**Who it is for**

An integrator runs orchards, depots and a fenced works site for one customer. They need an unmanned four-wheeled rover platform that takes their own equipment and carries goods, tows a cart and patrols.

**What it must do**
- Carry 150 kg on a flat area of at least 450 × 600 mm, no higher than 400 mm.
- Turn round on a path 1.7 m wide, fully loaded, on dry paving.
- Reach 13 km/h. Climb a 10° slope and hold on it without power.
- Cover 25 km of firm ground on a charge. Run at 48 V to suit the site's chargers, with 2.6 kW of drive power.
- Tow through the site's 25 mm pin, with jerks of up to 1,700 N.
- Take M8 eye bolts at four lashing points, 1,200 N each, pulling back and up.
- Give the payload 12 V at 4 A and Ethernet.
- See ahead by camera, sense obstacles behind, and receive satellite and radio signals with a metal load on deck.

**Limits**
- 1,350 mm long, 1,000 mm wide, 500 mm high, 120 kg empty.
- Ground clearance of at least 110 mm.
- IP54: rain, dust and mud.

**Safety and upkeep**
- An emergency button and loss of the hand-control link must each stop it, whatever the processor does.
- One person can free a dead rover for pushing, without tools and with the load on.
- Wearing parts come from ordinary trade suppliers.

**Business**
- 50 a year. Works cost under €9,000 each.
- The maker builds small vehicles. It has sheet-metal, welding, machining, painting and electronics shops, and regular suppliers of castings, forgings, mouldings, extrusions, rubber and drives.

---

**Turning on a 1.7 m path**

The path width settles the layout. With a wheelbase near 770 mm and front wheels steered 35°, the outer front corner sweeps a circle of about 3.7 m. Turning on the spot, a body 1,222 × 904 mm over its tyres sweeps at most 1.52 m. So I steer by driving the two sides against each other. There are no steering joints, and no suspension beyond the tyres.

The price of that is torque. I budget 100 kg empty, but my sums by piece run to about 108 kg, so I use 258 kg loaded, or 2,531 N. With a sideways grip of 0.6, each side must push 0.6 × 2,531 × 772 / (2 × 730) = 803 N. At a 225 mm radius that is 181 N m; I carry 183. A 10° climb with 5 % rolling drag asks for only 64 N m a side. The turn sizes the drive.

**Two motors that cannot sit side by side**

Four wheel motors would mean four gearboxes, brakes and controllers, and a wheel that takes most of the load would have only its own motor. One motor a side can send all its torque to whichever wheel grips. The €9,000 aim settles it: two gearmotors.

Each is a 1.3 kW, 48 V servo giving 4.1 N m, 8.2 at peak, with a 16:1 planetary gearbox. A 15 to 32 tooth chain stage follows, 34.1:1 in all. At 90 % efficiency the side gets 125 N m rated and 251 peak. The turn takes 73 % of the peak, or 78 % with rolling drag, for seconds only. A gearbox directly on the axle would have to carry the full 251 N m; behind the chain it sees about 124, against 190 allowed. At 6,000 rpm the wheels do 176 rpm, or 14.9 km/h.

A gearmotor reaches 269 mm inward from its plate, and the plates stand 330 mm apart, so two cannot face each other. The left one goes behind the front axle and the right one ahead of the rear axle. The right drive is the left one turned half round, so the two share every piece except the outer walls.

The 10B-1 drive chain pulls 183 / 0.081 = 2.3 kN in a loaded turn, about a tenth of its breaking load. At peak it pulls 3.1 kN, within the gearbox's 5 kN radial rating. An 08B-1 chain joins the two axles and carries half the torque, at 1.9 kN. The motor plate slides in slots to tension the short chain; a 16-tooth idler presses on the long one.

**Keeping bearings in line in a welded box**

At 50 a year, a cast or moulded hull cannot pay for its tools. I weld it from laser-cut 5052 sheet: 3 mm for floor, nose, tail, bulkheads and webs, 4 mm for walls and top frame. Tabs locate the flat pieces. Inside are a centre bay and two narrow chain bays.

Each axle runs in two 6205 bearings 118 mm apart. The wheel's middle is 78.5 mm outside the outer one. In a turn, 633 N of weight and 380 N of side grip put (633 × 196.5 + 380 × 225) / 118 = 1.8 kN upright on that bearing. Chain pull and drive force bring it to about 2.8 kN, and the inner bearing to about 3.2 kN, against 7.8 kN static capacity. The 42CrMo4 axle is weakest at its key seat by the hub's inner end: 121 N m of bending on 1,250 mm³ is 97 MPa. Notch, torque and the hub nut's preload come on top, so its fatigue and heat treatment must be settled before release.

Welding moves sheet, so a turned 6061 ring in the side wall and a boss in the inner wall are finished in one set-up after welding. The outer bearing is held endwise in a housing that reaches into the wheel; the inner one floats. Hubs are C45, and the wheels are bought 18×7-7 quad wheels rated at 140 kg each.

The deck is 4 mm 6061. It rests on spacers at its screws, 312 mm apart across the rover. Taken as a strip over that span, with 1,500 N spread over 450 × 600 mm, it sees about 25 MPa, against a yield near 240, and sags about 1.9 mm. The lashing sockets have a 22 mm body under a 16 mm neck, so the upward 850 N bears on the top frame from below.

**Signals, stopping and freeing**

Nothing may stand on the deck, so the antennas go into a pod on each side between the wheels. The pods are ABS, which lets the signals through. They are vacuum-formed, since 100 pods a year do not justify an injection mould.

The stop buttons on nose and tail, the radio receiver's fail-safe relay, the brake release contacts and the thermal switches of the brake resistors lie in one series loop. That loop feeds the main contactor's coil and the controllers' logic supply, so any of them cuts power and closes every spring brake that is not held open by hand. Each brake holds 4.5 × 34.1 = 154 N m a side; a 10° slope asks for 49. Two locking pull handles on the tail open the brakes by Bowden cable.

The 48 V, 37 Ah pack sits in the middle of the floor. Cables run along the inner walls, under and over the controllers' heat plates, through grommets in the bulkheads, and not over the battery. I estimate 200 W of loss. Through 1.9 m² of skin at about 10 W/m²K that is some 10 K over the air, so the hull stays sealed and has no fan. Sponge gaskets are squeezed down to metal spacers, and the skin's clinch nuts have closed ends.

**Building and servicing**

Nuts and studs go into the flat sheets first; then the hull is welded, bored and coated. Lamps, nose cover and the nose's stop button follow. Axles are built on the bench and pushed in from outside, and the driven ones pass through a sprocket already lowered into its bay. Then come idlers, gearmotors and chains, electrics on their own trays, tail panel, pods, covers, hubs and wheels.

The battery comes out after the deck's twelve screws and the straps' four nuts. Setting the short chain needs the deck and a wheel off, because its jack screw lies in the centre bay and its clamp screws are reached through plugged holes behind the tyre. Setting the long chain needs a pod off.

**Check against the brief**

- Load area: met, 525 mm wide and about 715 mm long, at 341 mm, for 450 × 600 mm at up to 400 mm. The deck steps up 17 mm behind it.
- Payload: deck met by calculation for a spread load; whole rover to be load-tested.
- Turning width: met, 1.52 m.
- Loaded turn on paving: to be tested. At a grip of 0.8 it misses: 241 N m, plus 14 for 5 % rolling drag, is over the 251 N m peak. A 14-tooth pinion, for about 270 N m at 13.9 km/h, must go in first; the model doesn't have it yet. Skidding also wears tyres.
- Speed: met, 14.9 km/h from the gearing, for 13.
- Slope: met, climbing and holding. With a full pack, a long descent must be slow, since the resistors take only 300 W a side.
- Range: to be tested. 127 N over 25 km is 880 Wh; at 72 % efficiency that is 1,220 Wh, plus about 100 for electronics, from 1,776.
- 48 V and 2.6 kW: met, by two 1.3 kW motors. The site's chargers: open until the buyer gives their charge voltage and plug.
- Tow pull: to be tested. The 30 mm eye takes the pin and sees about 8 MPa of shear at its tip; the thin tail behind it is what I want to pull. If that yields, it needs a doubler inside. For steady towing, the motors' rated torque gives 1,100 N at the wheels, less the rover's own drag.
- Lashing points: M8 threads met; 1,200 N to be tested.
- Payload supply: met, 12 V at 5 A, and Ethernet.
- Cameras and rear sensing: met, two of each.
- Reception: to be tested. The hull hides part of the sky from each pod; if the fix fails, the receivers must go higher.
- Size: met, 1,222 × 904 × 450 mm, within 1,350 × 1,000 × 500 mm.
- Mass: 100 kg budgeted, perhaps 108, of 120 allowed; to be weighed.
- Clearance: 125 mm under the tow eye's foot on round tyres, which leaves 15 mm for their sag; to be measured with the load on.
- IP54: to be tested.
- Stopping: met by the loop. A passer-by has no hand control, and in front of the rover could not reach a button on the tail. So a second latching button sits in the middle of the nose, in the same series loop. It stands out 32 mm and stays 34 mm behind the front of the tyres.
- Freeing: met, two handles, no tools.
- Trade parts: met for wheels, chains, bearings and seals; missed for the axles' sprockets and the pinions, which are made to drawing. A lip wears a groove in what it runs on, so each seal sleeve carries a stock repair sleeve under it. Sprockets and pinions should be stock wheels, bored and keyed to order, but stock hubs are shorter. With some 30 mm of hub in place of 50, the drive sprocket's key bears on 22 mm instead of 42, and a loaded turn presses it with 183,000 / 17.5 / (3 × 22) = 158 MPa instead of 83. Before release, the hub lengths, the keys and the spacers that fill the gaps must be worked out from a maker's list, and the stock wheels must go in. The model does not yet have the stock wheels.
- Cost: not costed; bought parts and shop hours must be summed before release. Two gearmotors, shared pieces, folded sheet and bought wheels serve it.

Two weak spots remain. Mud can pack the 15 mm between tyre and hull: scrapers must be added, and the model has none yet. If only the far wheel grips, the long chain can see 5.2 kN, or 5.5 with the 14-tooth pinion, which still leaves a factor above three against breaking, but not against fatigue. Its life must be worked out, and a 10B-1 fitted if it falls short.

design.py (build123d, millimetres) builds the pieces and their assembly, and ends with product, the parts list, where each made piece names the folder of its shop programs. Part 1 of 3:

FILE: design.py
"""Four-wheel skid-steer rover platform for 150 kg: a welded aluminium hull, and one gearmotor and two chains a side."""

import math
from collections import namedtuple

from build123d import *


# ---------------------------------------------------------------- axes (the nose points to -y, the left side is +x)
TYRE_D, TYRE_W = 450, 174  # 18 x 7-7 knobby
WHEELBASE, TRACK = 772, 730
AXLE_Y, AXLE_Z, WHEEL_X = WHEELBASE / 2, TYRE_D / 2, TRACK / 2
VALVE_ANGLES = (197, 63, 105, 300)

# ---------------------------------------------------------------- wheel
KNOB_H, KNOB_SIZE, KNOB_WAIST, KNOB_DIMPLE = 6, (19, 16), 1.5, (8, 3, 2)
KNOBS_ROUND, KNOB_ROWS, KNOB_ZIGZAG = 48, (14, 42, 68, 91), 2  # rows: along the tread from its middle
CROWN_R, TYRE_WALL = TYRE_D / 2 - KNOB_H, 5
TREAD = [(CROWN_R - 3.5, 35), (197, 64), (168, 81)]  # radius and half width round the shoulder
RIM_R, RIM_HALF, BEAD_R, BEAD_HALF, WELL_R, RIM_T = 105, 76, 89, 68, 76, 2
HUMP_H, HUMP_Z, RIM_LINE_R = 2.5, 46, 1.2  # the rim's safety hump, and the fitting line on the tyre's wall
BEAD_GRIP = 0.4  # the bead is stretched over its seat
VALVE_Z, VALVE_HOLE_D, VALVE_LEAN, VALVE_L = 27, 11.3, 6, 38
STUD_CIRCLE, HUB_PILOT_D = 110, 58  # ATV wheel face, 4 x 110

# ---------------------------------------------------------------- hull
HULL_X, BAY_X = 263, 170  # outside of the side walls; the centre bay's half width
WALL_T, SHELL_T, SHELL_R = 4, 3, 3  # walls and top frame; floor, nose and tail, and their bend radius
INSIDE_X = HULL_X - WALL_T
FLOOR_Z, DECK_Z, TAIL_DECK_Z = 126, 341, 358
END_Y, CREASE_Y, RAKE_Y, FLOOR_Y, STEP_Y = 545, 423, 438, 411, 300
CHIN_Z, BROW_Z = 222, 316
COVER_T, COVER_R, FRAME_R = 4, 12, 13
GASKET_SHEET, GASKET_T, SPACER = 4, 2.5, (5.3, 10)  # sponge as cut, and as squeezed down to the spacers in its screw holes
DECK_W, SHOULDER_W, SEAM = 343, 90, 1
SHOULDER_X = DECK_W / 2 + SEAM + SHOULDER_W / 2
COVER_SCREW_Y, DECK_SCREW_X, SHOULDER_SCREW_Y = (-401, -172, 0, 172, 348, 518), 156, (-401, -148, 0, 148, 338, 530)  # flush screws
FRAME_DROP = COVER_T + GASKET_T
FRAME_LAND, FRAME_STRAP, STEP_STRAP = 5, 24, (STEP_Y - 8, STEP_Y + 36)
CHAIN_BAY_OPENINGS = [(-389, -190), (-136, -12), (12, 136), (190, STEP_STRAP[0]), (347, 521)]  # the first and the last pass a drive sprocket
BULKHEAD_Y = COVER_SCREW_Y[3]
INNER_WALL_WINDOWS = [(way * AXLE_Y, 302) for way in (-1, 1)]
WEB_WINDOW_W, WEB_WINDOWS = 28, ((166, 50), (243, 54))  # z and height, for the long chain's two runs; the lower run may sag 36
NUT_NOTCH = (14, 28, 3)  # in bulkheads and deck brackets, under the covers' nuts
TAB_L, TAB_PLAY, WALL_TAB_Y, BULKHEAD_TAB_X = 30, 0.2, (-290, -86, 86, 240), (-50, 50)
SIDE_TAB_L, WEB_TAB_Z, BRACKET_TAB_Z = 20, (204, 300), 305  # tabs that go sideways into a wall
BRACKET_REACH, BRACKET_TIP_H = 26, 20
LASHING_AT = [(way * SHOULDER_X, end * BULKHEAD_Y) for way in (1, -1) for end in (-way, way)]  # flush M8 sockets for the load's eye bolts or frame
LASHING_NECK_D, LASHING_D, LASHING_L, LASHING_HOLE = 16, 22, 26, (18, 21)  # the hole: tapped, drilled
ACCESS_D = 30  # plugged holes behind the tyres, for the driver at the motor plate's screws

# Side views (y, z) of the folded sheets; the metal lies to the left of each line.
NOSE_LINE = [(-CREASE_Y, DECK_Z), (-END_Y, BROW_Z), (-END_Y, CHIN_Z), (-RAKE_Y, FLOOR_Z), (-FLOOR_Y, FLOOR_Z)]
TAIL_LINE = [(FLOOR_Y, FLOOR_Z), (RAKE_Y, FLOOR_Z), (END_Y, CHIN_Z), (END_Y, TAIL_DECK_Z - FRAME_DROP)]
STEP_LINE = [(STEP_Y + TAIL_DECK_Z - DECK_Z, TAIL_DECK_Z), (STEP_Y, DECK_Z)]
DECK_LINE = [(END_Y, TAIL_DECK_Z), *STEP_LINE, (SEAM - CREASE_Y, DECK_Z)]

# ---------------------------------------------------------------- nose
PANEL_T = 2  # nose cover, bezels, tail panel and trays
SEAL_SHEET, SEAL_T = 1.5, 1  # sponge under bezels and tail panel: as cut, and as squeezed
PANEL_OUT = SEAL_T + PANEL_T
NOSE_R = SHELL_R + SHELL_T
NOSE_COVER_SETBACK = (10, 3)  # from the deck's crease and from the floor's
NOSE_SCREW_X, NOSE_SCREW_DOWN = 103, (36, 84)  # down the top slope, and down the rake from the chin
LAMP_X, LAMP_Z, LENS_SIZE, LAMP_SIZE, LED_COUNT = 158, 279, (132, 26), (136, 34, 42), 6
LAMP_SCREW_PITCH, LAMP_EAR_T, LENS_T = 150, 3, SHELL_T + PANEL_OUT + 1
LAMP_SEAL_W = 4  # the sponge frame round the lens, between the lamp and the nose's inside
BEZEL = [(54, 247), (54, 268), (78, 304), (244, 310), (257, 301), (257, 262), (236, 247)]  # x, z
CAMERA_X, CAMERA_Z, CAMERA_HEAD_D, CAMERA_L = 66, 259, 14, 26  # dark lens in the dark bezel
NOSE_STOP_AT, NOSE_STOP_HOLE_D = (0, 269), 35  # the second stop button: x, z, and the nose cover's hole round its collar

# ---------------------------------------------------------------- side pods, the antennas' housings
POD_ROOT, POD_TIP = (135, 105, 168, 325), (75, 64, 240, 302)  # half lengths at top and bottom, bottom z, top z
POD_FLANGE, POD_DEPTH, POD_WALL, POD_R, POD_HOLE_D = (158, 122, 156, 335), 105, 2.6, 8, 6  # drawn from 4 mm sheet
POD_SEAT = (12, 2.3)  # spot faces for the screws: diameter, and the wall that is left
POD_SCREWS = [(way * y, z) for y, z in ((143, 310), (131.5, 250), (120, 190)) for way in (-1, 1)]
POD_SEAL_SHEET, POD_SEAL_T, POD_DRAIN_W = 5, 3.5, 10  # the pod's sponge as cut and as squeezed, and the gap at its bottom
SHELF_Z, SHELF, SHELF_NOTCH, SHELF_SCREWS = 283, (132, 98, 29), (34, 9), [(way * 44, 303) for way in (-1, 1)]  # the antennas' shelf: length, reach, flange

# ---------------------------------------------------------------- tail
TAIL_PANEL_Z, TAIL_PANEL_H, TAIL_WINDOW = 287, 112, (300, 78)
TAIL_SCREWS = [(-160, 0), (160, 0), *((x, z) for x in (-135, -45, 45, 135) for z in (-48, 48))]
PANEL_HOLE_D, ISOLATOR_D, ISOLATOR_SCREW_PITCH = 22.5, 50, 70
STOP_AT, ISOLATOR_AT, VENT_AT, RELEASES_AT = (-62, 10), (70, 0), (0, 0), [(122, 16), (-122, 16)]  # x, and height on the panel; the tow eye has free room above it
CHARGE_AT, OUTLET_AT, DATA_AT = (-96, -22), (131, -22), (-131, -22)
PANEL_PLACES = [STOP_AT, CHARGE_AT, OUTLET_AT, DATA_AT, VENT_AT, *RELEASES_AT]
SONARS_AT = [(SHOULDER_X, 0), (-SHOULDER_X, 0)]  # in the tail, beside the panel
BARREL_L, ISOLATOR_L, ISOLATOR_POSTS = 36, 52, 13
RELEASE_PULL, RELEASE_STEM, BOWDEN_D, BOWDEN_R = 12, 30, 5, 50  # the brakes' pull handles and their cables
TOW_T, TOW_R, TOW_W, TOW_EYE_D, TOW_REACH = 8, 8, 110, 30, AXLE_Y + TYRE_D / 2
TOW_START, TOW_BEND = 8, 134  # up the rake from the floor: its foot reaches from fold to fold

# ---------------------------------------------------------------- axle, with x as the height of each face
BEARING = (25, 52, 15)  # 6205-2RS
INNER_BEARING_X, OUTER_BEARING_X = 161, 279
SEAT_D, SLIDE_FIT = BEARING[0] + 0.01, 0.03  # k5 under the bearings; play under hub and sprockets
SPROCKET_BORE, ABUTMENT_D, HUB_BORE = 35, 33, BEARING[0]
COLLAR_D, COLLAR_L, LOOSE_COLLAR, LOOSE_PLAY, SPACER_D = 42, 5, (44, 7), 0.1, 48  # the sprockets are clamped between the axle's own collar and a loose one
THREAD_D, THREAD_PITCH, RELIEF_D, RELIEF_W = 20, 1.5, 17.6, 4
AXLE_ENDS, CENTRE_HOLE_D = (146, 400), 5
Key = namedtuple("Key", "width height length depth")  # DIN 6885 A, and the depth of its seat in the shaft
HUB_KEY, SPROCKET_KEY, PINION_KEY = Key(8, 7, 50, 4), Key(10, 8, 80, 5), Key(8, 7, 36, 4)  # a loaded turn puts 84 MPa on a flank at most
SEAL, SEAL_GRIP, SLEEVE_L = (32, 45, 7), 0.25, 18  # DIN 3760, and how much larger it is than its seat
SLEEVE_RING, SLEEVE_GROOVE = (24.5, 1.5), (27.3, 4, 6)  # O-ring between sleeve and axle; its groove's diameter and ends
REPAIR_SLEEVE, REPAIR_SLEEVE_AT = (31.97, 32.56, 8), 1  # the lip runs on it: bore, outside and length, and how far it sits from the seal sleeve's inner end
CLIP, CLIP_PLAY = (52, 55, 2), 0.15  # DIN 472: bore, groove, thickness
OUTER_HOUSING = dict(spigot=108, flange=145, flange_t=10, boss=68, screw_circle=128, screws=6)
HOUSING_SEAT = dict(spigot=144, outside=150, height=12, tapped=11.5, drilled=13.5)
INNER_HOUSING = dict(outside=70, collar=80, collar_t=6, lead=3)
HOUSING_X = HULL_X + HOUSING_SEAT["height"]
O_RING, O_RING_GROOVE = (112, 2), (2.7, 1.5)  # ISO 3601 in the outer flange: bore and cord; width and depth
O_RING_R = sum(O_RING) / 2
FLANGE_T, SPIGOT_L, SPIGOT_PLAY, WELD_PLAY, ABUTMENT_T = 8, 4, 0.15, 0.3, 3
HUB_X = OUTER_BEARING_X + BEARING[2] + SLEEVE_L
HUB_BOSS_D, HUB_FLANGE_D, HUB_PILOT_L, STUD_HOLE_D = 46, 134, 6, 11
HUB_SCALLOP = (74, 38)  # from the axis, and radius
HUB_FACE_X = WHEEL_X - RIM_T
HUB_END_X = HUB_FACE_X + HUB_PILOT_L
AXLE_RELIEFS = [(low, low + RELIEF_W) for low in (INNER_BEARING_X + 0.5 - RELIEF_W, HUB_END_X - 2)]  # each nut reaches its work

# ---------------------------------------------------------------- chains and gearmotor
Chain = namedtuple("Chain", "pitch roller inside link_h link_t tooth_w links")
DRIVE_CHAIN = Chain(15.875, 10.16, 9.65, 14.7, 1.7, 9.1, 42)  # ISO 606 10B-1; a loaded turn pulls 2.3 kN, a tenth of its breaking load
SIDE_CHAIN = Chain(12.7, 8.51, 7.75, 11.8, 1.6, 7.2, 146)  # ISO 606 08B-1; it takes half of that torque, at 1.9 kN
ChainWheel = namedtuple("ChainWheel", "chain teeth bore hub_d length teeth_at key")
PINION = ChainWheel(DRIVE_CHAIN, 15, 25, 42, 41, 14, PINION_KEY)
DRIVE_SPROCKET = ChainWheel(DRIVE_CHAIN, 32, SPROCKET_BORE, 56, 50, 0, SPROCKET_KEY)
SPROCKET = ChainWheel(SIDE_CHAIN, 24, SPROCKET_BORE, 54, 36, 0, SPROCKET_KEY)
IDLER = ChainWheel(SIDE_CHAIN, 16, 24.1, 46, 12, 2.4, None)
SPROCKET_HOLE_D, SPROCKET_HOLES = 25, (104, 8)  # they lighten the drive sprocket: their circle and count
DRIVE_SPROCKET_X = INNER_BEARING_X + BEARING[2] + LOOSE_COLLAR[1]
SPROCKET_X = DRIVE_SPROCKET_X + DRIVE_SPROCKET.length
COLLAR_X = SPROCKET_X + SPROCKET.length
DRIVE_CHAIN_X, SIDE_CHAIN_X = DRIVE_SPROCKET_X + DRIVE_CHAIN.tooth_w / 2, SPROCKET_X + SIDE_CHAIN.tooth_w / 2
KEY_SEATS = [(SPROCKET_KEY, SPROCKET_BORE, (DRIVE_SPROCKET_X + COLLAR_X) / 2), (HUB_KEY, HUB_BORE, HUB_X + 27)]
MOTOR_CENTRES, MOTOR_SLOT, MOTOR_SLOT_BIAS = 140.2, 10, 2  # the motor slides 3 toward its axle, and 7 away from it
MOTOR_Y = MOTOR_CENTRES - AXLE_Y  # the left side's; the right side is the same, turned half round
MOTOR_PLATE, MOTOR_PLATE_SCREWS = (96, 172, 5), [(y, z) for y in (-30, 30) for z in (-72, 72)]
LUG_Y, LUG_W, LUG_L, JACK_AT = 54, 28, 34, (41, -21)  # the plate's lug; its jack screw, above the motor's axis and behind the gearbox's face
GEARBOX_X = BAY_X - MOTOR_PLATE[2]
GEARBOX_D, GEARBOX_L, GEARBOX_ROUND_L, GEARBOX_PILOT_D, GEARBOX_CIRCLE, GEAR_RATIO = 90, 110, 72, 68, 80, 16
GEARBOX_SHOULDER, SHAFT_L, SHAFT_TAP, END_WASHER = DRIVE_SPROCKET_X - PINION.teeth_at - GEARBOX_X, 40, 19, (8.4, 35, 4)
MOTOR_SQUARE, MOTOR_L, BRAKE_L, ENCODER_L = 90, 110, 34, 15
PHASE_RISE, CORE_PITCH, PLUG_RISE, PLUG_ASIDE = 61, 7.2, 70, 20
LEVER_BACK, LEVER_T, LEVER_R = 26, 4, TAIL_PANEL_Z + RELEASES_AT[0][1] - AXLE_Z  # the brake's hand release
# The motor gives its rated torque up to 3000 rpm, and its rated power from there to its top speed.
# Turning on the spot with full load on dry paving asks for 183 N m a side: 45 A, and 73 % of the peak.
MOTOR_RPM, MOTOR_NM, MOTOR_PEAK_NM, DRIVE_EFFICIENCY = 6000, 4.1, 8.2, 0.9
IDLER_Z, IDLER_SLOT_Z, IDLER_TRAVEL = 260.3, 247, 38  # it takes up 12 mm of chain, almost one pitch
IDLER_RING, IDLER_FOOT_D, SLOT_COVER = (16, 24, 18.3), 40, (30, 96, 4)
IDLER_FOOT_L = INSIDE_X - SIDE_CHAIN_X - IDLER_RING[2] / 2
IDLER_CLIP, IDLER_GROOVE = (15.2, 1.1), IDLER_FOOT_L + IDLER_RING[2] + 0.1  # DIN 471 groove, and its height
IDLER_HOLE = (20, 24)  # M10: tapped, drilled

# ---------------------------------------------------------------- electrics
FLOOR_TOP = FLOOR_Z + SHELL_T
BATTERY, STRAP_W, STRAP_R, STRAP_Y, STRAP_STUD_X = (180, 300, 168), 30, 4, 70, 105
MAT_SHEET, MAT_T, MAT_W = 4, 3, 12  # sponge as cut, and as the straps squeeze it; the width of its frame
BATTERY_Z = FLOOR_TOP + PANEL_T + MAT_T
BATTERY_TOP = BATTERY_Z + BATTERY[2]
TRAY, TRAY_Y, TRAY_STUDS = (286, 100, 16), 358, [(x, y) for x in (-132, 132) for y in (-14, 14)]
HEAT_PLATE, HEAT_PLATE_Z, HEAT_PLATE_SCREWS = (310, 112, 4), 200, [(u, v) for u in (-146, 146) for v in (-46, 46)]
CONTROLLER, CONTROLLER_AT, CONTROLLER_STUDS = (122, 90, 44), 58, [(u, v) for u in (-69, 69) for v in (-16, 16)]
MODULE, MODULE_AT, MODULE_STUDS = (84, 74, 28), -80, [(-50, 0), (50, 0)]  # converter and router
COMPUTER, COMPUTER_X, COMPUTER_STUDS = (82, 84, 36), 66, [(u, v) for u in (-48, 48) for v in (-30, 30)]
FOOT_T = 3  # the mounting feet of the bought units
BOARD, BOARD_R, BOARD_X, BOARD_LIFT, BOARD_HOLES = (120, 84, 1.6), 3, -60, 10, [(u, v) for u in (-55, 55) for v in (-37, 37)]
BUSBAR_AT, CONTACTOR_AT, FUSE_AT, BRANCH_FUSE_AT, RESISTOR_AT = (0, -30), (0, 20), (80, 30), (78, -4), (-78, 30)  # on the power tray
BUSBAR_FEET, CONTACTOR_FEET, FUSE_FEET, BRANCH_FUSE_FEET, RESISTOR_FEET = 44, 31, 35, 24, 22  # half the pitch of their studs
BUSBAR_POSTS, FUSE_POSTS, BRANCH_FUSE_POSTS, RESISTOR_POSTS, CONTACTOR_POSTS = (-24, -8, 8, 24), 19, 12, 10, 11
BRAKE_RESISTOR, BRAKE_RESISTOR_STUDS = (160, 70, 16), [(u, v) for u in (-88, 88) for v in (-22, 22)]  # on the floor, under each motor
RESISTOR_LEAD_Z, THERMAL_LEAD_PITCH = FLOOR_TOP + 11, 20  # its power lead enters at one end, its thermal switch's two wires at the other
LOOP_D, LOOP_LANE_X, CONTACT_ASIDE = 2.5, 120, 7.5  # the stop loop's wire, its lane, and how far off a panel device's axis it leaves
CONTROLLER_PLUGS = {  # the middle and the size of each
    "phases": ((46, 45, 32.5), (14, 16, 23)),
    "brake": ((24, 45, 38), (12, 16, 9)),
    "encoder": ((8, 45, 30), (14, 16, 9)),
    "supply": ((-30, -45, 33.5), (20, 22, 19)),
    "CAN": ((40, -45, 13.5), (14, 20, 7)),
    "resistor": ((61, -32, 39), (16, 12, 10)),
}
CONVERTER_PLUGS = {"tail": ((-42, -32, 18), (16, 10, 20)), "board": ((26, -37, 20.5), (14, 34, 6))}
ROUTER_PLUGS = {"computer": ((-42, -32, 20.5), (16, 10, 14)), "antenna": ((4, 37, 14), (9, 16, 9)), "payload": ((28, 37, 14), (14, 16, 12))}
COMPUTER_PLUGS = [(u, v) for v in (-32, 32) for u in (-28, 0, 28)]
HEADER_ROWS = {28: ("sonar right", "CAN right", "coil", "stop", "sonar left", "CAN left", "supply"), -30: ("lamp right", None, "lamp left", "nose stop", "radio", None, "computer")}  # None: a free place
HEADERS = {name: (round(88 * (k / (len(row) - 1) - 0.5), 1), v) for v, row in HEADER_ROWS.items() for k, name in enumerate(row)}  # on the board
BATTERY_PLUG, BATTERY_PLUG_Y, BATTERY_LEAD_PITCH = (52, 40, 18), 146, 14
PUCK, PUCK_AT, RADIO, RADIO_AT = (46, 15), (74, 0), (26, 40, 12), (33, 42)  # sizes, and places on a shelf: out from the wall, and y
LOW_WAY, LOW_WAY_AT = (48, 36), (136, 158)  # cable ways through the bulkheads: size, then x and z
SIDE_WAY_AT, HIGH_WAY, HIGH_WAY_Z = (126, 297), (48, 24), BATTERY_TOP + BATTERY_PLUG[2] / 2
BULKHEAD_WAYS = [(way * x, z) for x, z in (LOW_WAY_AT, SIDE_WAY_AT) for way in (-1, 1)]
POD_WAY_D, POD_WAY_AT, POD_LEAD_D, POD_LEAD_PITCH, GROMMET_WALL, GROMMET_LIP, GROMMET_GRIP = 20, (-80, 303), 4, 8, 2, 1.5, 0.7

# ---------------------------------------------------------------- standard parts
CLEAR = {3: 3.4, 4: 4.5, 5: 5.5, 6: 6.6, 8: 9, 10: 11}
CLINCH = (6.4, 8.7, 2)  # M5: shank, body, height
BLIND = (7.8, 11.2, 7.1)  # the closed M5 clinch nut: barrel, height, depth of thread
WELD_NUT = (14, 6.5, 10.5, 0.9)  # DIN 929 M8: across flats, height, hole, pilot's length
NUTS = {4: (7, 3.2, 5), 6: (10, 5.2, 7), 10: (16, 8.4, 11.4), 20: (30, 18, 24)}  # across flats, height, with its collar
WASHERS = {4: (4.3, 9, 0.8), 8: (8.4, 16, 1.6), 10: (10.5, 20, 2), 20: (21, 37, 3)}
WIDE_WASHER = (8.4, 24, 2)  # ISO 7093 M8
STANDOFF_D, COVER_HOLE_D, COUNTERSINK_D, LEAD_IN = 4.2, 5.8, 11.2, 0.5


# ================================================================ helpers
def beside(line, distance):
    """The line that runs that far to the left of the given one."""
    ways = [(Vector(b) - Vector(a)).normalized() for a, b in zip(line, line[1:])]
    lefts = [Vector(-w.Y, w.X) for w in ways]
    mitres = [lefts[0], *((a + b) / (1 + a.dot(b)) for a, b in zip(lefts, lefts[1:])), lefts[-1]]
    return [(p[0] + m.X * distance, p[1] + m.Y * distance) for p, m in zip(line, mitres)]


def toward(a, b, distance):
    """The point that far from a, on the way to b."""
    return tuple(u + (v - u) * distance / math.dist(a, b) for u, v in zip(a, b))


def at_height(a, b, z):
    """Where the side view's line from a to b reaches the height z."""
    return a[0] + (b[0] - a[0]) * (z - a[1]) / (b[1] - a[1]), z


def sheet_section(line, thickness, radius):
    """Side view of a sheet that is folded along the line, with that radius inside its bends."""
    back = beside(line, thickness)
    with BuildSketch(Plane.YZ) as section:
        Polygon(*line, *back[::-1], align=None)
        for before, corner, after, behind in zip(line, line[1:], line[2:], back[1:]):
            turns_left = (Vector(corner) - Vector(before)).cross(Vector(after) - Vector(corner)).Z > 0
            inside, outside = (behind, corner) if turns_left else (corner, behind)
            fillet(section.vertices().sort_by_distance(inside)[0], radius)
            fillet(section.vertices().sort_by_distance(outside)[0], radius + thickness)
    return section.sketch


def facet(line, index):
    """The outside of one straight of a side view: origin at its start, y along it, z out of the metal."""
    (y0, z0), (y1, z1) = line[index : index + 2]
    return Plane((0, y0, z0), x_dir=(-1, 0, 0), z_dir=(0, z1 - z0, y0 - y1))


def half_section(points, chamfers=()):
    """Half section (radius, height) of a round piece; the corners that are listed get a lead-in."""
    with BuildSketch(Plane.XZ) as section:
        Polygon(*points, align=None)
        if corners := corners_at(section, *(points[k] for k in chamfers)):
            chamfer(corners, LEAD_IN)
    return section.sketch


def corners_at(sketch, *points):
    return [v for v in sketch.vertices() if any(math.dist((v.X, v.Y), p) < 1e-6 for p in points)]


def circle_of(diameter, count):
    """Places on a bolt circle, half a pitch off the x axis."""
    return [tuple(Vector(diameter / 2, 0).rotate(Axis.Z, 360 * (k + 0.5) / count))[:2] for k in range(count)]


def deck_height(y):
    return DECK_Z if y < STEP_Y else TAIL_DECK_Z


UP = (Align.CENTER, Align.CENTER, Align.MIN)
DOWN = (Align.CENTER, Align.CENTER, Align.MAX)
FLIP = Rot(180, 0, 0)
VALVE_HOLE = Pos(WELL_R, 0, VALVE_Z) * Rot(0, -90, 0)
NOSE_FACE = Plane.XZ.offset(END_Y)
TAIL_FACE = Plane((0, END_Y, TAIL_PANEL_Z), x_dir=(-1, 0, 0), z_dir=(0, 1, 0))
NOSE_SLOPES = [facet(NOSE_LINE, k).location * Pos(0, down) for k, down in zip((0, 2), NOSE_SCREW_DOWN)]
NOSE_SCREWS = [slope * Pos(way * NOSE_SCREW_X, 0) for slope in NOSE_SLOPES for way in (-1, 1)]
LAMP_SCREWS = [(LAMP_X + way * LAMP_SCREW_PITCH / 2, LAMP_Z) for way in (-1, 1)]
DECK_SCREWS = [(way * DECK_SCREW_X, y, deck_height(y)) for way in (-1, 1) for y in COVER_SCREW_Y]
SHOULDER_SCREWS = [(way * SHOULDER_X, y, deck_height(y)) for way in (-1, 1) for y in SHOULDER_SCREW_Y]
NOSE_OUTSIDE = beside(NOSE_LINE[:4], -PANEL_T)
NOSE_COVER_FACE = [at_height(a[::-1], b[::-1], -END_Y - PANEL_OUT)[::-1] for a, b in (NOSE_OUTSIDE[:2], NOSE_OUTSIDE[2:])]
NOSE_COVER_LINE = [toward(*NOSE_OUTSIDE[:2], NOSE_COVER_SETBACK[0]), *NOSE_COVER_FACE, toward(NOSE_OUTSIDE[3], NOSE_OUTSIDE[2], NOSE_COVER_SETBACK[1])]
GASKET_LINE = beside(DECK_LINE, FRAME_DROP - GASKET_SHEET)
FRAME_TOP = beside(DECK_LINE, FRAME_DROP)
NOSE_INSIDE, TAIL_INSIDE = beside(NOSE_LINE, SHELL_T), beside(TAIL_LINE, SHELL_T)
FRAME_LINE = [(END_Y - SHELL_T, FRAME_TOP[0][1]), *FRAME_TOP[1:3], at_height(*NOSE_INSIDE[:2], DECK_Z - FRAME_DROP)]
FRAME_UNDER = beside(FRAME_LINE, WALL_T)
TOW_LINE = beside([toward(*TAIL_LINE[1:3], TOW_START), knee := toward(*TAIL_LINE[1:3], TOW_BEND), (TOW_REACH, knee[1])], -TOW_T)
STRAP_STUDS = [(x, y) for y in (-STRAP_Y, STRAP_Y) for x in (-STRAP_STUD_X, STRAP_STUD_X)]
FLOOR_STUDS = STRAP_STUDS + [(x, way * TRAY_Y + y) for way in (-1, 1) for x, y in TRAY_STUDS]
RESISTOR_STUDS = [(u, way * MOTOR_Y + v) for way in (1, -1) for u, v in BRAKE_RESISTOR_STUDS]
MOTOR_PLATE_LINE = [(-MOTOR_PLATE[0] / 2, 0), (LUG_Y, 0), (LUG_Y, -LUG_L)]
SHELF_LINE = [(0, SHELF[2]), (0, -PANEL_T), (SHELF[1], -PANEL_T)]
OUTER_SCREWS = circle_of(OUTER_HOUSING["screw_circle"], OUTER_HOUSING["screws"])


# ================================================================ wheel, bought with its tyre mounted
def make_knob():
    """A waisted knob with a dimple; it is sunk 2 mm into the casing."""
    half_l, half_w = KNOB_SIZE[0] / 2, KNOB_SIZE[1] / 2
    side = [(-half_l, -half_w), (0, KNOB_WAIST - half_w), (half_l, -half_w), (half_l - KNOB_WAIST, 0)]
    with BuildPart() as knob:
        with BuildSketch(Plane.XY.offset(-2)):
            Polygon(*side, *((-u, -v) for u, v in side), align=None)
        extrude(amount=KNOB_H + 2)
        with Locations((0, 0, KNOB_H)):
            Box(*KNOB_DIMPLE, align=DOWN, mode=Mode.SUBTRACT)
    return knob.part


def make_tyre():
    crown, shoulder, edge = TREAD
    with BuildLine() as tread:
        JernArc((CROWN_R, 0), (0, 1), (crown[1] ** 2 / (CROWN_R - crown[0]) + CROWN_R - crown[0]) / 2, 2 * math.degrees(math.atan2(CROWN_R - crown[0], crown[1])))
        ThreePointArc(crown, shoulder, edge)
    path, knob, seats = tread.wire(), make_knob(), []
    for step in range(KNOBS_ROUND):
        for row, way in ((row, way) for row in KNOB_ROWS for way in (-1, 1)):
            share = (row + way * KNOB_ZIGZAG * (-1) ** step) / path.length
            spot, along = path @ share, path % share
            seat = Plane((spot.X - 0.1, 0, way * spot.Y), x_dir=(along.X, 0, way * along.Y), z_dir=(along.Y, 0, -way * along.X))
            seats.append(Rot(0, 0, 360 * (step + 0.5) / KNOBS_ROUND) * seat.location)
    with BuildPart() as tyre:
        with BuildSketch(Plane.XZ):
            with BuildLine():
                add(path)
                Polyline(edge, (edge[0] - 1, edge[1] + 3), (edge[0] - 5, edge[1] + 3), (edge[0] - 7, edge[1] + 2))  # kerb rib
                wall = ThreePointArc((edge[0] - 7, edge[1] + 2), (138, TYRE_W / 2), (RIM_R + 1, RIM_HALF - 1))
                Polyline((RIM_R + 1, RIM_HALF - 1), (RIM_R + 1, BEAD_HALF + 2), (RIM_R - 3, BEAD_HALF), (BEAD_R + 2, BEAD_HALF), (BEAD_R - BEAD_GRIP, BEAD_HALF - 3), (BEAD_R - BEAD_GRIP, BEAD_HALF - 16), (RIM_R, BEAD_HALF - 4))
                ThreePointArc((RIM_R, BEAD_HALF - 4), (138, TYRE_W / 2 - TYRE_WALL), (edge[0] - 2, edge[1] - TYRE_WALL))
                ThreePointArc((edge[0] - 2, edge[1] - TYRE_WALL), (202, 50), (CROWN_R - TYRE_WALL, 0))
                Line((CROWN_R - TYRE_WALL, 0), (CROWN_R, 0))
            make_face()
            with Locations(wall @ 0.75):
                Circle(RIM_LINE_R)
            mirror(about=Plane.XZ)
        revolve(axis=Axis.Z)
        with Locations(seats):
            add(knob)
    return tyre.part


def make_rim():
    """Two pressed steel halves, back to back."""
    half = [(HUB_PILOT_D / 2 + 0.2, 0), (WELL_R, 0), (WELL_R, 38), (BEAD_R + HUMP_H, HUMP_Z), (BEAD_R, BEAD_HALF - 16), (BEAD_R, BEAD_HALF), (RIM_R - 3, BEAD_HALF), (RIM_R, RIM_HALF - 0.5)]
    with BuildPart() as rim:
        with BuildSketch(Plane.XZ):
            with BuildLine():
                FilletPolyline(*beside(half, RIM_T / 2), radius=3.5)
            trace(line_width=RIM_T)
            mirror(about=Plane.XZ)
        revolve(axis=Axis.Z)
        with Locations(*circle_of(STUD_CIRCLE, 4)):
            Cylinder(STUD_HOLE_D / 2, 3 * RIM_T, mode=Mode.SUBTRACT)
        with Locations(VALVE_HOLE):
            Cylinder(VALVE_HOLE_D / 2, 4 * RIM_T, mode=Mode.SUBTRACT)
    return rim.part


def make_valve():
    """Angled snap-in valve with its cap; it leans out of the rim's well."""
    with BuildPart() as valve:
        with Locations(VALVE_HOLE):
            Cylinder(7, 3, align=DOWN)
            Cylinder(VALVE_HOLE_D / 2, 3, align=UP)
            with Locations((0, 0, RIM_T + 0.3)):
                Cylinder(6.5, 10, align=UP)
        with Locations(Pos(WELL_R - 8, 0, VALVE_Z) * Rot(0, -VALVE_LEAN, 0)):
            Cylinder(3.5, VALVE_L, align=UP)
            with Locations((0, 0, VALVE_L)):
                Cylinder(4.8, 11, align=DOWN)
    return valve.part


# ================================================================ welded hull
def make_floor():
    with BuildPart() as floor:
        with BuildSketch():
            Rectangle(2 * INSIDE_X, 2 * FLOOR_Y)
            with Locations([(way * (BAY_X + WALL_T / 2), y) for way in (-1, 1) for y in WALL_TAB_Y]):
                Rectangle(WALL_T + TAB_PLAY, TAB_L + TAB_PLAY, mode=Mode.SUBTRACT)
            with Locations([(x, way * BULKHEAD_Y) for way in (-1, 1) for x in (*BULKHEAD_TAB_X, -SHOULDER_X, SHOULDER_X)]):
                Rectangle(TAB_L + TAB_PLAY, SHELL_T + TAB_PLAY, mode=Mode.SUBTRACT)
            with Locations(FLOOR_STUDS):
                Circle(6 / 2, mode=Mode.SUBTRACT)
            with Locations(RESISTOR_STUDS):
                Circle(4 / 2, mode=Mode.SUBTRACT)
        extrude(amount=SHELL_T)
    return floor.part


def side_wall_plate(way):
    """Drawn flat: x is the hull's y, and y its z. way is 1 on the left, where the motor lies in front, and -1 on the right."""
    folds = [*NOSE_LINE[1:4], *TAIL_LINE[1:3]]
    with BuildPart() as wall:
        with BuildSketch() as outline:
            Polygon(NOSE_LINE[0], *folds, *FRAME_TOP[:3], (-CREASE_Y, DECK_Z - FRAME_DROP), align=None)
            fillet(corners_at(outline, *folds), SHELL_R + SHELL_T + 2)
            fillet(corners_at(outline, FRAME_TOP[1]), FRAME_R + WALL_T)
            fillet(corners_at(outline, FRAME_TOP[2]), FRAME_R)
            with Locations((-AXLE_Y, AXLE_Z), (AXLE_Y, AXLE_Z)):
                Circle((HOUSING_SEAT["spigot"] + WELD_PLAY) / 2, mode=Mode.SUBTRACT)
            with Locations([(y, z) for y in (-BULKHEAD_Y, BULKHEAD_Y) for z in WEB_TAB_Z]):
                Rectangle(SHELL_T + TAB_PLAY, SIDE_TAB_L + TAB_PLAY, mode=Mode.SUBTRACT)
            with Locations((way * (MOTOR_Y + MOTOR_SLOT_BIAS), AXLE_Z)), Locations(MOTOR_PLATE_SCREWS):
                Circle(ACCESS_D / 2, mode=Mode.SUBTRACT)
            with Locations((0, IDLER_SLOT_Z)):  # the idler is set here, behind the pod
                SlotCenterToCenter(IDLER_TRAVEL, CLEAR[10], rotation=90, mode=Mode.SUBTRACT)
            with Locations(POD_WAY_AT):
                Circle(POD_WAY_D / 2, mode=Mode.SUBTRACT)
            with Locations(POD_SCREWS + SHELF_SCREWS):
                Circle(CLINCH[0] / 2, mode=Mode.SUBTRACT)
        extrude(amount=WALL_T)
    return wall.part


def make_side_wall():
    return side_wall_plate(1)


def make_right_side_wall():
    return side_wall_plate(-1)


def make_inner_wall():
    """Between the centre bay and a chain bay, drawn flat; it is cut for a motor at either end, so both sides share it."""
    folds = [*NOSE_INSIDE[1:4], *TAIL_INSIDE[1:3]]
    with BuildPart() as wall:
        with BuildSketch() as outline:
            Polygon(at_height(*NOSE_INSIDE[:2], FRAME_UNDER[3][1]), *folds, *FRAME_UNDER[:3], align=None)
            fillet(corners_at(outline, *folds), SHELL_R + 2)
            fillet(corners_at(outline, *FRAME_UNDER[1:3]), FRAME_R + WALL_T / 2)
            for y in WALL_TAB_Y:
                with Locations((y, FLOOR_TOP)):
                    Rectangle(TAB_L, 2 * SHELL_T)
                with Locations((y, FRAME_UNDER[3][1])):
                    Rectangle(TAB_L, 2 * WALL_T)
            with Locations((-END_Y, LAMP_Z)):
                RectangleRounded(2 * (LAMP_SIZE[2] + 22), LAMP_SIZE[1] + 10, 6, mode=Mode.SUBTRACT)
            for way in (-1, 1):
                with Locations((way * AXLE_Y, AXLE_Z)):
                    Circle((INNER_HOUSING["outside"] + WELD_PLAY) / 2, mode=Mode.SUBTRACT)
                with Locations((way * (MOTOR_Y + MOTOR_SLOT_BIAS), AXLE_Z)):
                    SlotCenterToCenter(MOTOR_SLOT, GEARBOX_D + 4, mode=Mode.SUBTRACT)
                    with Locations(MOTOR_PLATE_SCREWS):
                        SlotCenterToCenter(MOTOR_SLOT, CLEAR[8], mode=Mode.SUBTRACT)
            with Locations(POD_WAY_AT):
                Circle(POD_WAY_D / 2, mode=Mode.SUBTRACT)
            with Locations((0, BRACKET_TAB_Z)):
                Rectangle(WALL_T + TAB_PLAY, SIDE_TAB_L + TAB_PLAY, mode=Mode.SUBTRACT)
            with Locations((0, HEAT_PLATE_Z)), Locations(HEAT_PLATE_SCREWS):
                Circle(CLINCH[0] / 2, mode=Mode.SUBTRACT)
            with Locations(INNER_WALL_WINDOWS):
                SlotOverall(76, 42, mode=Mode.SUBTRACT)
            with Locations((END_Y - 56, LAMP_Z)):
                RectangleRounded(64, 96, 16, mode=Mode.SUBTRACT)
        extrude(amount=WALL_T)
    return wall.part


def make_bulkhead():
    """Drawn flat, with the hull's z as y."""
    with BuildPart() as bulkhead:
        with BuildSketch():
            with Locations((0, FLOOR_TOP)):
                Rectangle(2 * BAY_X, FRAME_UNDER[3][1] - FLOOR_TOP, align=(Align.CENTER, Align.MIN))
            with Locations([(x, FLOOR_TOP) for x in BULKHEAD_TAB_X]):
                Rectangle(TAB_L, 2 * SHELL_T)
            with Locations(BULKHEAD_WAYS):
                RectangleRounded(*LOW_WAY, 8, mode=Mode.SUBTRACT)
            with Locations((0, HIGH_WAY_Z)):
                RectangleRounded(*HIGH_WAY, 8, mode=Mode.SUBTRACT)
            with Locations((GEARBOX_X + JACK_AT[1], AXLE_Z + JACK_AT[0])):
                Circle(CLEAR[8] / 2, mode=Mode.SUBTRACT)
            with Locations((0, AXLE_Z - 8)):
                RectangleRounded(144, 124, 20, mode=Mode.SUBTRACT)
            with Locations([(way * DECK_SCREW_X, FRAME_UNDER[3][1]) for way in (-1, 1)]):
                RectangleRounded(*NUT_NOTCH, mode=Mode.SUBTRACT)
        extrude(amount=SHELL_T / 2, both=True)
    return bulkhead.part


def make_bay_web():
    """It carries the deck's load across a chain bay, from the inner wall to the side wall. Drawn flat, with the hull's z as y."""
    top = FRAME_UNDER[3][1]
    with BuildPart() as web:
        with BuildSketch():
            with Locations((BAY_X + WALL_T, FLOOR_TOP)):
                Rectangle(INSIDE_X - BAY_X - WALL_T, top - FLOOR_TOP, align=(Align.MIN, Align.MIN))
            with Locations((SHOULDER_X, FLOOR_TOP)):
                Rectangle(TAB_L, 2 * SHELL_T)
            with Locations([(INSIDE_X, z) for z in WEB_TAB_Z]):  # they locate the side wall
                Rectangle(2 * WALL_T, SIDE_TAB_L)
            for z, height in WEB_WINDOWS:
                with Locations((SIDE_CHAIN_X, z)):
                    RectangleRounded(WEB_WINDOW_W, height, 8, mode=Mode.SUBTRACT)
            with Locations((BAY_X + 27, AXLE_Z)), GridLocations(0, 56, 1, 3):
                Circle(14, mode=Mode.SUBTRACT)
            with Locations((SHOULDER_X, DECK_Z)):
                Rectangle(LASHING_D + TAB_PLAY, 2 * LASHING_L, mode=Mode.SUBTRACT)
        extrude(amount=SHELL_T / 2, both=True)
    return web.part


def make_deck_bracket():
    """It stands under the deck's middle screw, as a bulkhead does under its neighbours. Drawn flat, with the hull's z as y."""
    top, tip = FRAME_UNDER[3][1], BAY_X - BRACKET_REACH
    with BuildPart() as bracket:
        with BuildSketch():
            Polygon((BAY_X, top), (tip, top), (tip, top - BRACKET_TIP_H), (BAY_X, top - BRACKET_TIP_H - BRACKET_REACH), align=None)
            with Locations((BAY_X, BRACKET_TAB_Z)):
                Rectangle(2 * WALL_T, SIDE_TAB_L)
            with Locations((DECK_SCREW_X, top)):
                RectangleRounded(*NUT_NOTCH, mode=Mode.SUBTRACT)
        extrude(amount=WALL_T / 2, both=True)
    return bracket.part


def make_lashing_socket():
    """Its body lies under the top frame, in a web's notch; z = 0 is flush with the deck."""
    neck, (tapped, drilled) = FRAME_DROP + WALL_T, LASHING_HOLE
    outside = [(0, -LASHING_L), (LASHING_D / 2, -LASHING_L), (LASHING_D / 2, -neck), (LASHING_NECK_D / 2, -neck), (LASHING_NECK_D / 2, 0)]
    hole = [(8 / 2, 0), (8 / 2, -tapped), (6.8 / 2, -tapped), (6.8 / 2, -drilled), (0, -drilled - 2)]
    with BuildPart() as socket:
        revolve(half_section(outside + hole, chamfers=(1, 4)), axis=Axis.Z)
    return socket.part


def make_nose():
    with BuildPart() as nose:
        extrude(sheet_section(NOSE_LINE, SHELL_T, SHELL_R), amount=INSIDE_X, both=True)
        with BuildSketch(NOSE_FACE):
            with Locations((LAMP_X, LAMP_Z)):
                RectangleRounded(LENS_SIZE[0] + 1, LENS_SIZE[1] + 1, 6.5)
            with Locations(LAMP_SCREWS):
                Circle(CLEAR[4] / 2)
            with Locations((CAMERA_X, CAMERA_Z)):
                Circle(12.4 / 2)
            mirror(about=Plane.YZ)
            with Locations(NOSE_STOP_AT):
                Circle(PANEL_HOLE_D / 2)
        extrude(amount=-SHELL_T, mode=Mode.SUBTRACT)
        with BuildSketch(*NOSE_SCREWS):
            Circle(CLINCH[0] / 2)
        extrude(amount=-SHELL_T, mode=Mode.SUBTRACT)
    return nose.part


def make_tail():
    with BuildPart() as tail:
        extrude(sheet_section(TAIL_LINE, SHELL_T, SHELL_R), amount=INSIDE_X, both=True)
        with BuildSketch(TAIL_FACE):
            RectangleRounded(*TAIL_WINDOW, 8)
            with Locations(TAIL_SCREWS):
                Circle(CLINCH[0] / 2)
            with Locations(SONARS_AT):
                Circle(PANEL_HOLE_D / 2)
        extrude(amount=-SHELL_T, mode=Mode.SUBTRACT)
    return tail.part


def bay_openings():
    """Plan of the openings that the top frame and its gasket leave over the three bays."""
    first, last = COVER_SCREW_Y[0], COVER_SCREW_Y[-1]
    with BuildSketch() as openings:
        with Locations((0, (first + last) / 2)):
            Rectangle(2 * (BAY_X - FRAME_LAND), last - first + FRAME_STRAP)
        with Locations([(x, y) for x, y, _ in DECK_SCREWS]):
            Rectangle(FRAME_STRAP - 4, FRAME_STRAP, mode=Mode.SUBTRACT)
        with Locations((0, -BULKHEAD_Y), (0, BULKHEAD_Y)):
            Rectangle(2 * BAY_X, FRAME_STRAP / 2, mode=Mode.SUBTRACT)
        for start, end in CHAIN_BAY_OPENINGS:
            with Locations((-SHOULDER_X, (start + end) / 2), (SHOULDER_X, (start + end) / 2)):
                Rectangle(SHOULDER_W - 4 * FRAME_LAND, end - start)
        with Locations((0, STEP_STRAP[0])):
            Rectangle(2 * HULL_X, STEP_STRAP[1] - STEP_STRAP[0], align=(Align.CENTER, Align.MIN), mode=Mode.SUBTRACT)
        fillet(openings.vertices(), 2.5)
    return openings.sketch


def make_top_frame():
    """It ties the four walls together and carries gasket and covers."""
    with BuildPart() as frame:
        extrude(sheet_section(FRAME_LINE, WALL_T, FRAME_R), amount=INSIDE_X, both=True)
        with BuildSketch():
            add(bay_openings())
            with Locations([(x, y) for x, y, _ in DECK_SCREWS + SHOULDER_SCREWS]):
                Circle(CLINCH[0] / 2)
            with Locations(LASHING_AT):
                Circle((LASHING_NECK_D + WELD_PLAY) / 2)
            with Locations([(way * (BAY_X + WALL_T / 2), y) for way in (-1, 1) for y in WALL_TAB_Y]):
                Rectangle(WALL_T + TAB_PLAY, TAB_L + TAB_PLAY)
        extrude(amount=TAIL_DECK_Z, mode=Mode.SUBTRACT)
    return frame.part


# ================================================================ covers
def make_deck_gasket():
    with BuildPart() as gasket:
        extrude(sheet_section(GASKET_LINE, GASKET_SHEET, COVER_R), amount=SHOULDER_X + SHOULDER_W / 2, both=True)
        with BuildSketch():
            add(bay_openings())
            with Locations([(x, y) for x, y, _ in DECK_SCREWS + SHOULDER_SCREWS]):
                Circle(SPACER[1] / 2)
            with Locations(LASHING_AT):
                Circle(LASHING_NECK_D / 2)
        extrude(amount=TAIL_DECK_Z, mode=Mode.SUBTRACT)
    return gasket.part


def make_deck():
    with BuildPart() as deck:
        extrude(sheet_section(DECK_LINE, COVER_T, COVER_R), amount=DECK_W / 2, both=True)
        with Locations(DECK_SCREWS):
            CounterSinkHole(COVER_HOLE_D / 2, COUNTERSINK_D / 2, COVER_T, 90)
    return deck.part


def make_shoulder():
    """The lid of a chain bay."""
    with BuildPart() as shoulder:
        extrude(sheet_section(DECK_LINE, COVER_T, COVER_R), amount=SHOULDER_W / 2, both=True)
        with Locations([(0, y, deck_height(y)) for y in SHOULDER_SCREW_Y]):
            CounterSinkHole(COVER_HOLE_D / 2, COUNTERSINK_D / 2, COVER_T, 90)
        with GridLocations(0, 2 * BULKHEAD_Y, 1, 2):
            Cylinder(LASHING_NECK_D / 2 + 1, DECK_Z, align=UP, mode=Mode.SUBTRACT)
    return shoulder.part


def bezel_outline(grow=0):
    with BuildSketch() as outline:
        Polygon(*BEZEL, align=None)
        fillet(outline.vertices(), 5)
        if grow:
            offset(amount=grow)
    return outline.sketch


def make_nose_cover():
    """It sits on the nose's two slopes; its upright face stands free, flush with the bezels."""
    with BuildPart() as cover:
        extrude(sheet_section(NOSE_COVER_LINE, PANEL_T, NOSE_R), amount=DECK_W / 2, both=True)
        with BuildSketch(NOSE_FACE):
            add(bezel_outline(grow=0.5))
            mirror(about=Plane.YZ)
            with Locations(NOSE_STOP_AT):
                Circle(NOSE_STOP_HOLE_D / 2)
        with BuildSketch(*NOSE_SCREWS):
            Circle(CLEAR[5] / 2)
        extrude(amount=PANEL_OUT, mode=Mode.SUBTRACT)
    return cover.part


def bezel_plate(thickness, play, screw_d):
    """Drawn flat as the left one; turned over, it is the right one."""
    with BuildPart() as bezel:
        with BuildSketch():
            add(bezel_outline())
            with Locations((LAMP_X, LAMP_Z)):
                RectangleRounded(LENS_SIZE[0] + 2 * play, LENS_SIZE[1] + 2 * play, 6 + play, mode=Mode.SUBTRACT)
            with Locations(LAMP_SCREWS):
                Circle(screw_d / 2, mode=Mode.SUBTRACT)
            with Locations((CAMERA_X, CAMERA_Z)):
                Circle(CAMERA_HEAD_D / 2 + play, mode=Mode.SUBTRACT)
        extrude(amount=thickness / 2, both=True)
    return bezel.part


def make_lamp_bezel():
    return bezel_plate(PANEL_T, 0.5, CLEAR[4])


def make_lamp_gasket():
    """It is stretched over the lens and the camera's head."""
    return bezel_plate(SEAL_SHEET, -0.5, SPACER[1])


def pod_section(sizes, depth, radius=0):
    top_half, bottom_half, bottom, top = sizes
    with BuildSketch(Plane.XY.offset(depth)) as section:
        Polygon((-bottom_half, bottom), (bottom_half, bottom), (top_half, top), (-top_half, top), align=None)
        if radius:
            fillet(section.vertices(), radius)
    return section.sketch


def pod_hump(inset):
    """The pod as a solid hump on a plate, with the inset taken off its faces."""
    with BuildPart() as hump:
        loft([pod_section(POD_ROOT, -2 * POD_WALL), pod_section(POD_TIP, POD_DEPTH)], ruled=True)
        if inset:
            offset(amount=-inset, kind=Kind.INTERSECTION)
        fillet(hump.edges().filter_by(lambda e: e.center().Z > 0), POD_R - inset)
        with Locations((0, (POD_FLANGE[2] + POD_FLANGE[3]) / 2, POD_WALL - inset)):
            Box(2 * POD_FLANGE[0] + 24, POD_FLANGE[3] - POD_FLANGE[2] + 24, 20, align=DOWN)
        fillet(hump.faces().filter_by(Plane.XY).sort_by(Axis.Z)[1].inner_wires()[0].edges(), POD_WALL + inset)
    return hump.part


def make_side_pod():
    """Drawn with the hull's y as x and its z as y. It is plastic, so that the antennas inside it see out."""
    with BuildPart() as pod:
        add(pod_hump(0))
        add(pod_hump(POD_WALL), mode=Mode.SUBTRACT)
        extrude(pod_section(POD_FLANGE, -POD_WALL, POD_R), amount=2 * POD_DEPTH, mode=Mode.INTERSECT)
        with Locations([(y, z, POD_SEAT[1]) for y, z in POD_SCREWS]):
            Cylinder(POD_SEAT[0] / 2, POD_WALL, align=UP, mode=Mode.SUBTRACT)
            Hole(POD_HOLE_D / 2)
    return pod.part


def make_pod_gasket():
    """It keeps the rain out, and is open at the bottom, so that the pod drains; the hull is closed behind it."""
    with BuildPart() as gasket:
        with BuildSketch() as outline:
            add(pod_section(POD_FLANGE, 0, POD_R))
            add(pod_section(POD_ROOT, 0, POD_R), mode=Mode.SUBTRACT)
            with Locations(POD_SCREWS):
                Circle(SPACER[1] / 2, mode=Mode.SUBTRACT)
            Rectangle(POD_DRAIN_W, 2 * AXLE_Z, mode=Mode.SUBTRACT)
            fillet(outline.vertices().filter_by_position(Axis.X, -POD_DRAIN_W, POD_DRAIN_W), 2)
        extrude(amount=POD_SEAL_SHEET)
    return gasket.part


def make_antenna_shelf():
    """The antennas stand upright on it, and it is their ground plane. y points out of the side wall; z = 0 is its top."""
    with BuildPart() as shelf:
        extrude(sheet_section(SHELF_LINE, PANEL_T, PANEL_T), amount=SHELF[0] / 2, both=True)
        Box(SHELF_NOTCH[0], 2 * SHELF_NOTCH[1], 3 * SHELF[2], mode=Mode.SUBTRACT)  # the slot cover slides here
        with BuildSketch(Plane.XZ):
            with Locations([(y, z - SHELF_Z) for y, z in SHELF_SCREWS]):
                Circle(CLEAR[5] / 2)
        extrude(amount=-PANEL_T, mode=Mode.SUBTRACT)
    return shelf.part


def lamp_seal_frame():
    with BuildSketch() as frame:
        RectangleRounded(*(side + 2 * LAMP_SEAL_W for side in LENS_SIZE), 6)
        RectangleRounded(*LENS_SIZE, 6, mode=Mode.SUBTRACT)
    return frame.sketch


def make_lamp_seal():
    """It lies in the lamp's rebate and seals the window; the lamp's ears stop the squeeze."""
    with BuildPart() as seal:
        extrude(lamp_seal_frame(), amount=SEAL_SHEET)
    return seal.part


def make_lamp_housing():
    """LED bar: a finned case with a rebated rim, and an ear at each end; its face is z = 0."""
    length, height, depth = LAMP_SIZE
    with BuildPart() as housing:
        with BuildSketch():
            RectangleRounded(length, height, 6)
        extrude(amount=-depth)
        with BuildSketch():
            SlotCenterToCenter(LAMP_SCREW_PITCH, 12)
            with GridLocations(LAMP_SCREW_PITCH, 0, 2, 1):
                Circle(CLEAR[4] / 2, mode=Mode.SUBTRACT)
            add(lamp_seal_frame())
        extrude(amount=-LAMP_EAR_T)
        extrude(lamp_seal_frame(), amount=-SEAL_T, mode=Mode.SUBTRACT)
        with Locations((0, 0, -depth)), GridLocations(9, 0, 10, 1):
            Box(5, height, 14, align=UP, mode=Mode.SUBTRACT)
    return housing.part

def make_led_dome():
    with BuildPart() as dome:
        with BuildSketch(Plane.XZ):
            with BuildLine():
                Polyline((0, LENS_T + 1), (0, 0), (9.5, 0), (9.5, LENS_T))
                TangentArc((0, LENS_T + 1), (9.5, LENS_T), tangent=(1, 0))
            make_face()
        revolve(axis=Axis.Z)
    return dome.part


def make_lamp_lens():
    with BuildPart() as lens:
        with BuildSketch():
            RectangleRounded(*LENS_SIZE, 6)
        extrude(amount=LENS_T)
        with GridLocations(LENS_SIZE[0] / LED_COUNT - 1, 0, LED_COUNT, 1):  # a shallow dome before each LED
            add(make_led_dome())
    return lens.part


# ================================================================ tail fittings
def make_tail_panel():
    with BuildPart() as panel:
        with BuildSketch():
            RectangleRounded(DECK_W, TAIL_PANEL_H, 6)
            with Locations([(-x, z) for x, z in PANEL_PLACES]):
                Circle(PANEL_HOLE_D / 2, mode=Mode.SUBTRACT)
            with Locations((-ISOLATOR_AT[0], ISOLATOR_AT[1])):
                Circle(ISOLATOR_D / 2 + 0.3, mode=Mode.SUBTRACT)
                with GridLocations(ISOLATOR_SCREW_PITCH, 0, 2, 1):
                    Circle(CLINCH[0] / 2, mode=Mode.SUBTRACT)
            with Locations(TAIL_SCREWS):
                Circle(CLEAR[5] / 2, mode=Mode.SUBTRACT)
        extrude(amount=PANEL_T)
    return panel.part


def make_tail_gasket():
    with BuildPart() as gasket:
        with BuildSketch():
            RectangleRounded(DECK_W, TAIL_PANEL_H, 6)
            RectangleRounded(*TAIL_WINDOW, 8, mode=Mode.SUBTRACT)
            with Locations(TAIL_SCREWS):
                Circle(SPACER[1] / 2, mode=Mode.SUBTRACT)
        extrude(amount=SEAL_SHEET)
    return gasket.part


def make_tow_eye():
    """Welded to the rake under the tail, and folded level."""
    with BuildPart() as eye:
        extrude(sheet_section(TOW_LINE, TOW_T, TOW_R), amount=TOW_W / 2, both=True)
        with BuildSketch():
            with Locations((0, TOW_REACH - TOW_EYE_D + 2)):
                Circle(TOW_EYE_D / 2)
            for way in (-1, 1):
                Polygon(*[(way * x, y) for x, y in ((TOW_W / 2, END_Y + 18), (TOW_W / 2, TOW_REACH), (TOW_EYE_D - 5, TOW_REACH))][::way], align=None)
        extrude(amount=DECK_Z, mode=Mode.SUBTRACT)
    return eye.part


# ================================================================ axle; z runs outward along it
def make_axle():
    """Its heights are the hull's x. From inside: nut, bearing, loose collar, sprockets, collar, bearing, sleeve and hub, nut."""
    start, end = AXLE_ENDS
    inner, outer = AXLE_RELIEFS[0][1], AXLE_RELIEFS[1][0]
    steps = [
        (THREAD_D, start, inner - RELIEF_W),
        (RELIEF_D, inner - RELIEF_W, inner),
        (SEAT_D, inner, DRIVE_SPROCKET_X + 0.5),
        (SPROCKET_BORE - SLIDE_FIT, DRIVE_SPROCKET_X + 0.5, COLLAR_X),
        (COLLAR_D, COLLAR_X, COLLAR_X + COLLAR_L),
        (ABUTMENT_D, COLLAR_X + COLLAR_L, OUTER_BEARING_X),
        (SEAT_D, OUTER_BEARING_X, OUTER_BEARING_X + BEARING[2]),
        (HUB_BORE - SLIDE_FIT, OUTER_BEARING_X + BEARING[2], outer),
        (RELIEF_D, outer, outer + RELIEF_W),
        (THREAD_D, outer + RELIEF_W, end),
    ]
    rim = [(d / 2, z) for d, low, high in steps for z in (low, high)]
    with BuildPart() as axle:
        revolve(half_section([(0, start), *rim, (0, end)], chamfers=(5, 7, 9, 10, 12, 16)), axis=Axis.Z)
        chamfer([axle.edges().filter_by(GeomType.CIRCLE).sort_by(Axis.Z)[k] for k in (0, -1)], 1.2)
        with Locations(Pos(0, 0, end), Pos(0, 0, start) * FLIP):  # centre holes for tailstock and grinder
            Cone(0, CENTRE_HOLE_D / 2, CENTRE_HOLE_D / 2 / math.tan(math.radians(30)), align=DOWN, mode=Mode.SUBTRACT)
        for key, bore, height in KEY_SEATS:
            with Locations((bore / 2 - key.depth, 0, height)):
                add(make_key(key), mode=Mode.SUBTRACT)
    return axle.part


def make_axle_collar():
    """The bearing nut presses it, through the inner bearing, against the sprockets."""
    bore, (outside, length) = (BEARING[0] + LOOSE_PLAY) / 2, LOOSE_COLLAR
    with BuildPart() as collar:
        revolve(half_section([(bore, 0), (ABUTMENT_D / 2, 0), (ABUTMENT_D / 2, 1), (outside / 2, length - 3), (outside / 2, length), (bore, length)], chamfers=(0, 4, 5)), axis=Axis.Z)
    return collar.part


def make_sprocket_spacer():
    """It takes the drive sprocket's place on the axles that have no motor."""
    bore, length = (SPROCKET_BORE + LOOSE_PLAY) / 2, DRIVE_SPROCKET.length
    with BuildPart() as spacer:
        revolve(half_section([(bore, 0), (SPACER_D / 2, 0), (SPACER_D / 2, length), (bore, length)], chamfers=range(4)), axis=Axis.Z)
        Box(keyway_top(SPROCKET_BORE, SPROCKET_KEY), SPROCKET_KEY.width, length, align=(Align.MIN, Align.CENTER, Align.MIN), mode=Mode.SUBTRACT)
    return spacer.part


def make_outer_housing():
    """It carries the located bearing and the seal out into the rim. z = 0 lies on its seat."""
    sizes, seat = OUTER_HOUSING, OUTER_BEARING_X - HOUSING_X
    spigot, flange_t, shoulder = (sizes["spigot"] - SPIGOT_PLAY) / 2, sizes["flange_t"], seat + BEARING[2]
    lip = shoulder + ABUTMENT_T + SEAL[2]
    end = lip + 2
    outside = [(spigot, -SPIGOT_L), (spigot, 0), (sizes["flange"] / 2, 0), (sizes["flange"] / 2, flange_t), (sizes["boss"] / 2 + 6, flange_t), (sizes["boss"] / 2, flange_t + 6), (sizes["boss"] / 2, end)]
    inside = [(SEAL[0] / 2 + 2, end), (SEAL[0] / 2 + 2, lip), (SEAL[1] / 2, lip), (SEAL[1] / 2, shoulder), (BEARING[1] / 2, shoulder), (BEARING[1] / 2, seat)]
    groove = [(CLIP[1] / 2, seat), (CLIP[1] / 2, seat - CLIP[2] - CLIP_PLAY), (BEARING[1] / 2, seat - CLIP[2] - CLIP_PLAY)]
    with BuildPart() as housing:
        revolve(half_section([*outside, *inside, *groove, (BEARING[1] / 2, -SPIGOT_L)], chamfers=(0, 2, 3, 6, 10, 16)), axis=Axis.Z)
        with BuildSketch(Plane.XZ):
            with Locations((O_RING_R, 0)):
                Rectangle(*O_RING_GROOVE, align=(Align.CENTER, Align.MIN))
        revolve(axis=Axis.Z, mode=Mode.SUBTRACT)
        with Locations(OUTER_SCREWS):
            Hole(CLEAR[6] / 2)
    return housing.part


def housing_seat_section(stock=0):
    """stock: what is left on its face until the hull is welded. z = 0 lies on the side wall."""
    sizes, bore, top = HOUSING_SEAT, OUTER_HOUSING["spigot"] / 2, HOUSING_SEAT["height"] + stock
    outside = [(sizes["spigot"] / 2, -WALL_T), (sizes["spigot"] / 2, 0), (sizes["outside"] / 2, 0), (sizes["outside"] / 2, top)]
    return half_section([*outside, (bore, top), (bore, -WALL_T)], chamfers=(0, 4))


def make_housing_seat():
    """Welded into the side wall; then it is faced and bored in line with the inner housing."""
    sizes = HOUSING_SEAT
    with BuildPart() as seat:
        revolve(housing_seat_section(), axis=Axis.Z)
        with Locations([(x, y, sizes["height"]) for x, y in OUTER_SCREWS]):
            Cylinder(6 / 2, sizes["tapped"], align=DOWN, mode=Mode.SUBTRACT)
            Cylinder(5 / 2, sizes["drilled"], align=DOWN, mode=Mode.SUBTRACT)
    return seat.part
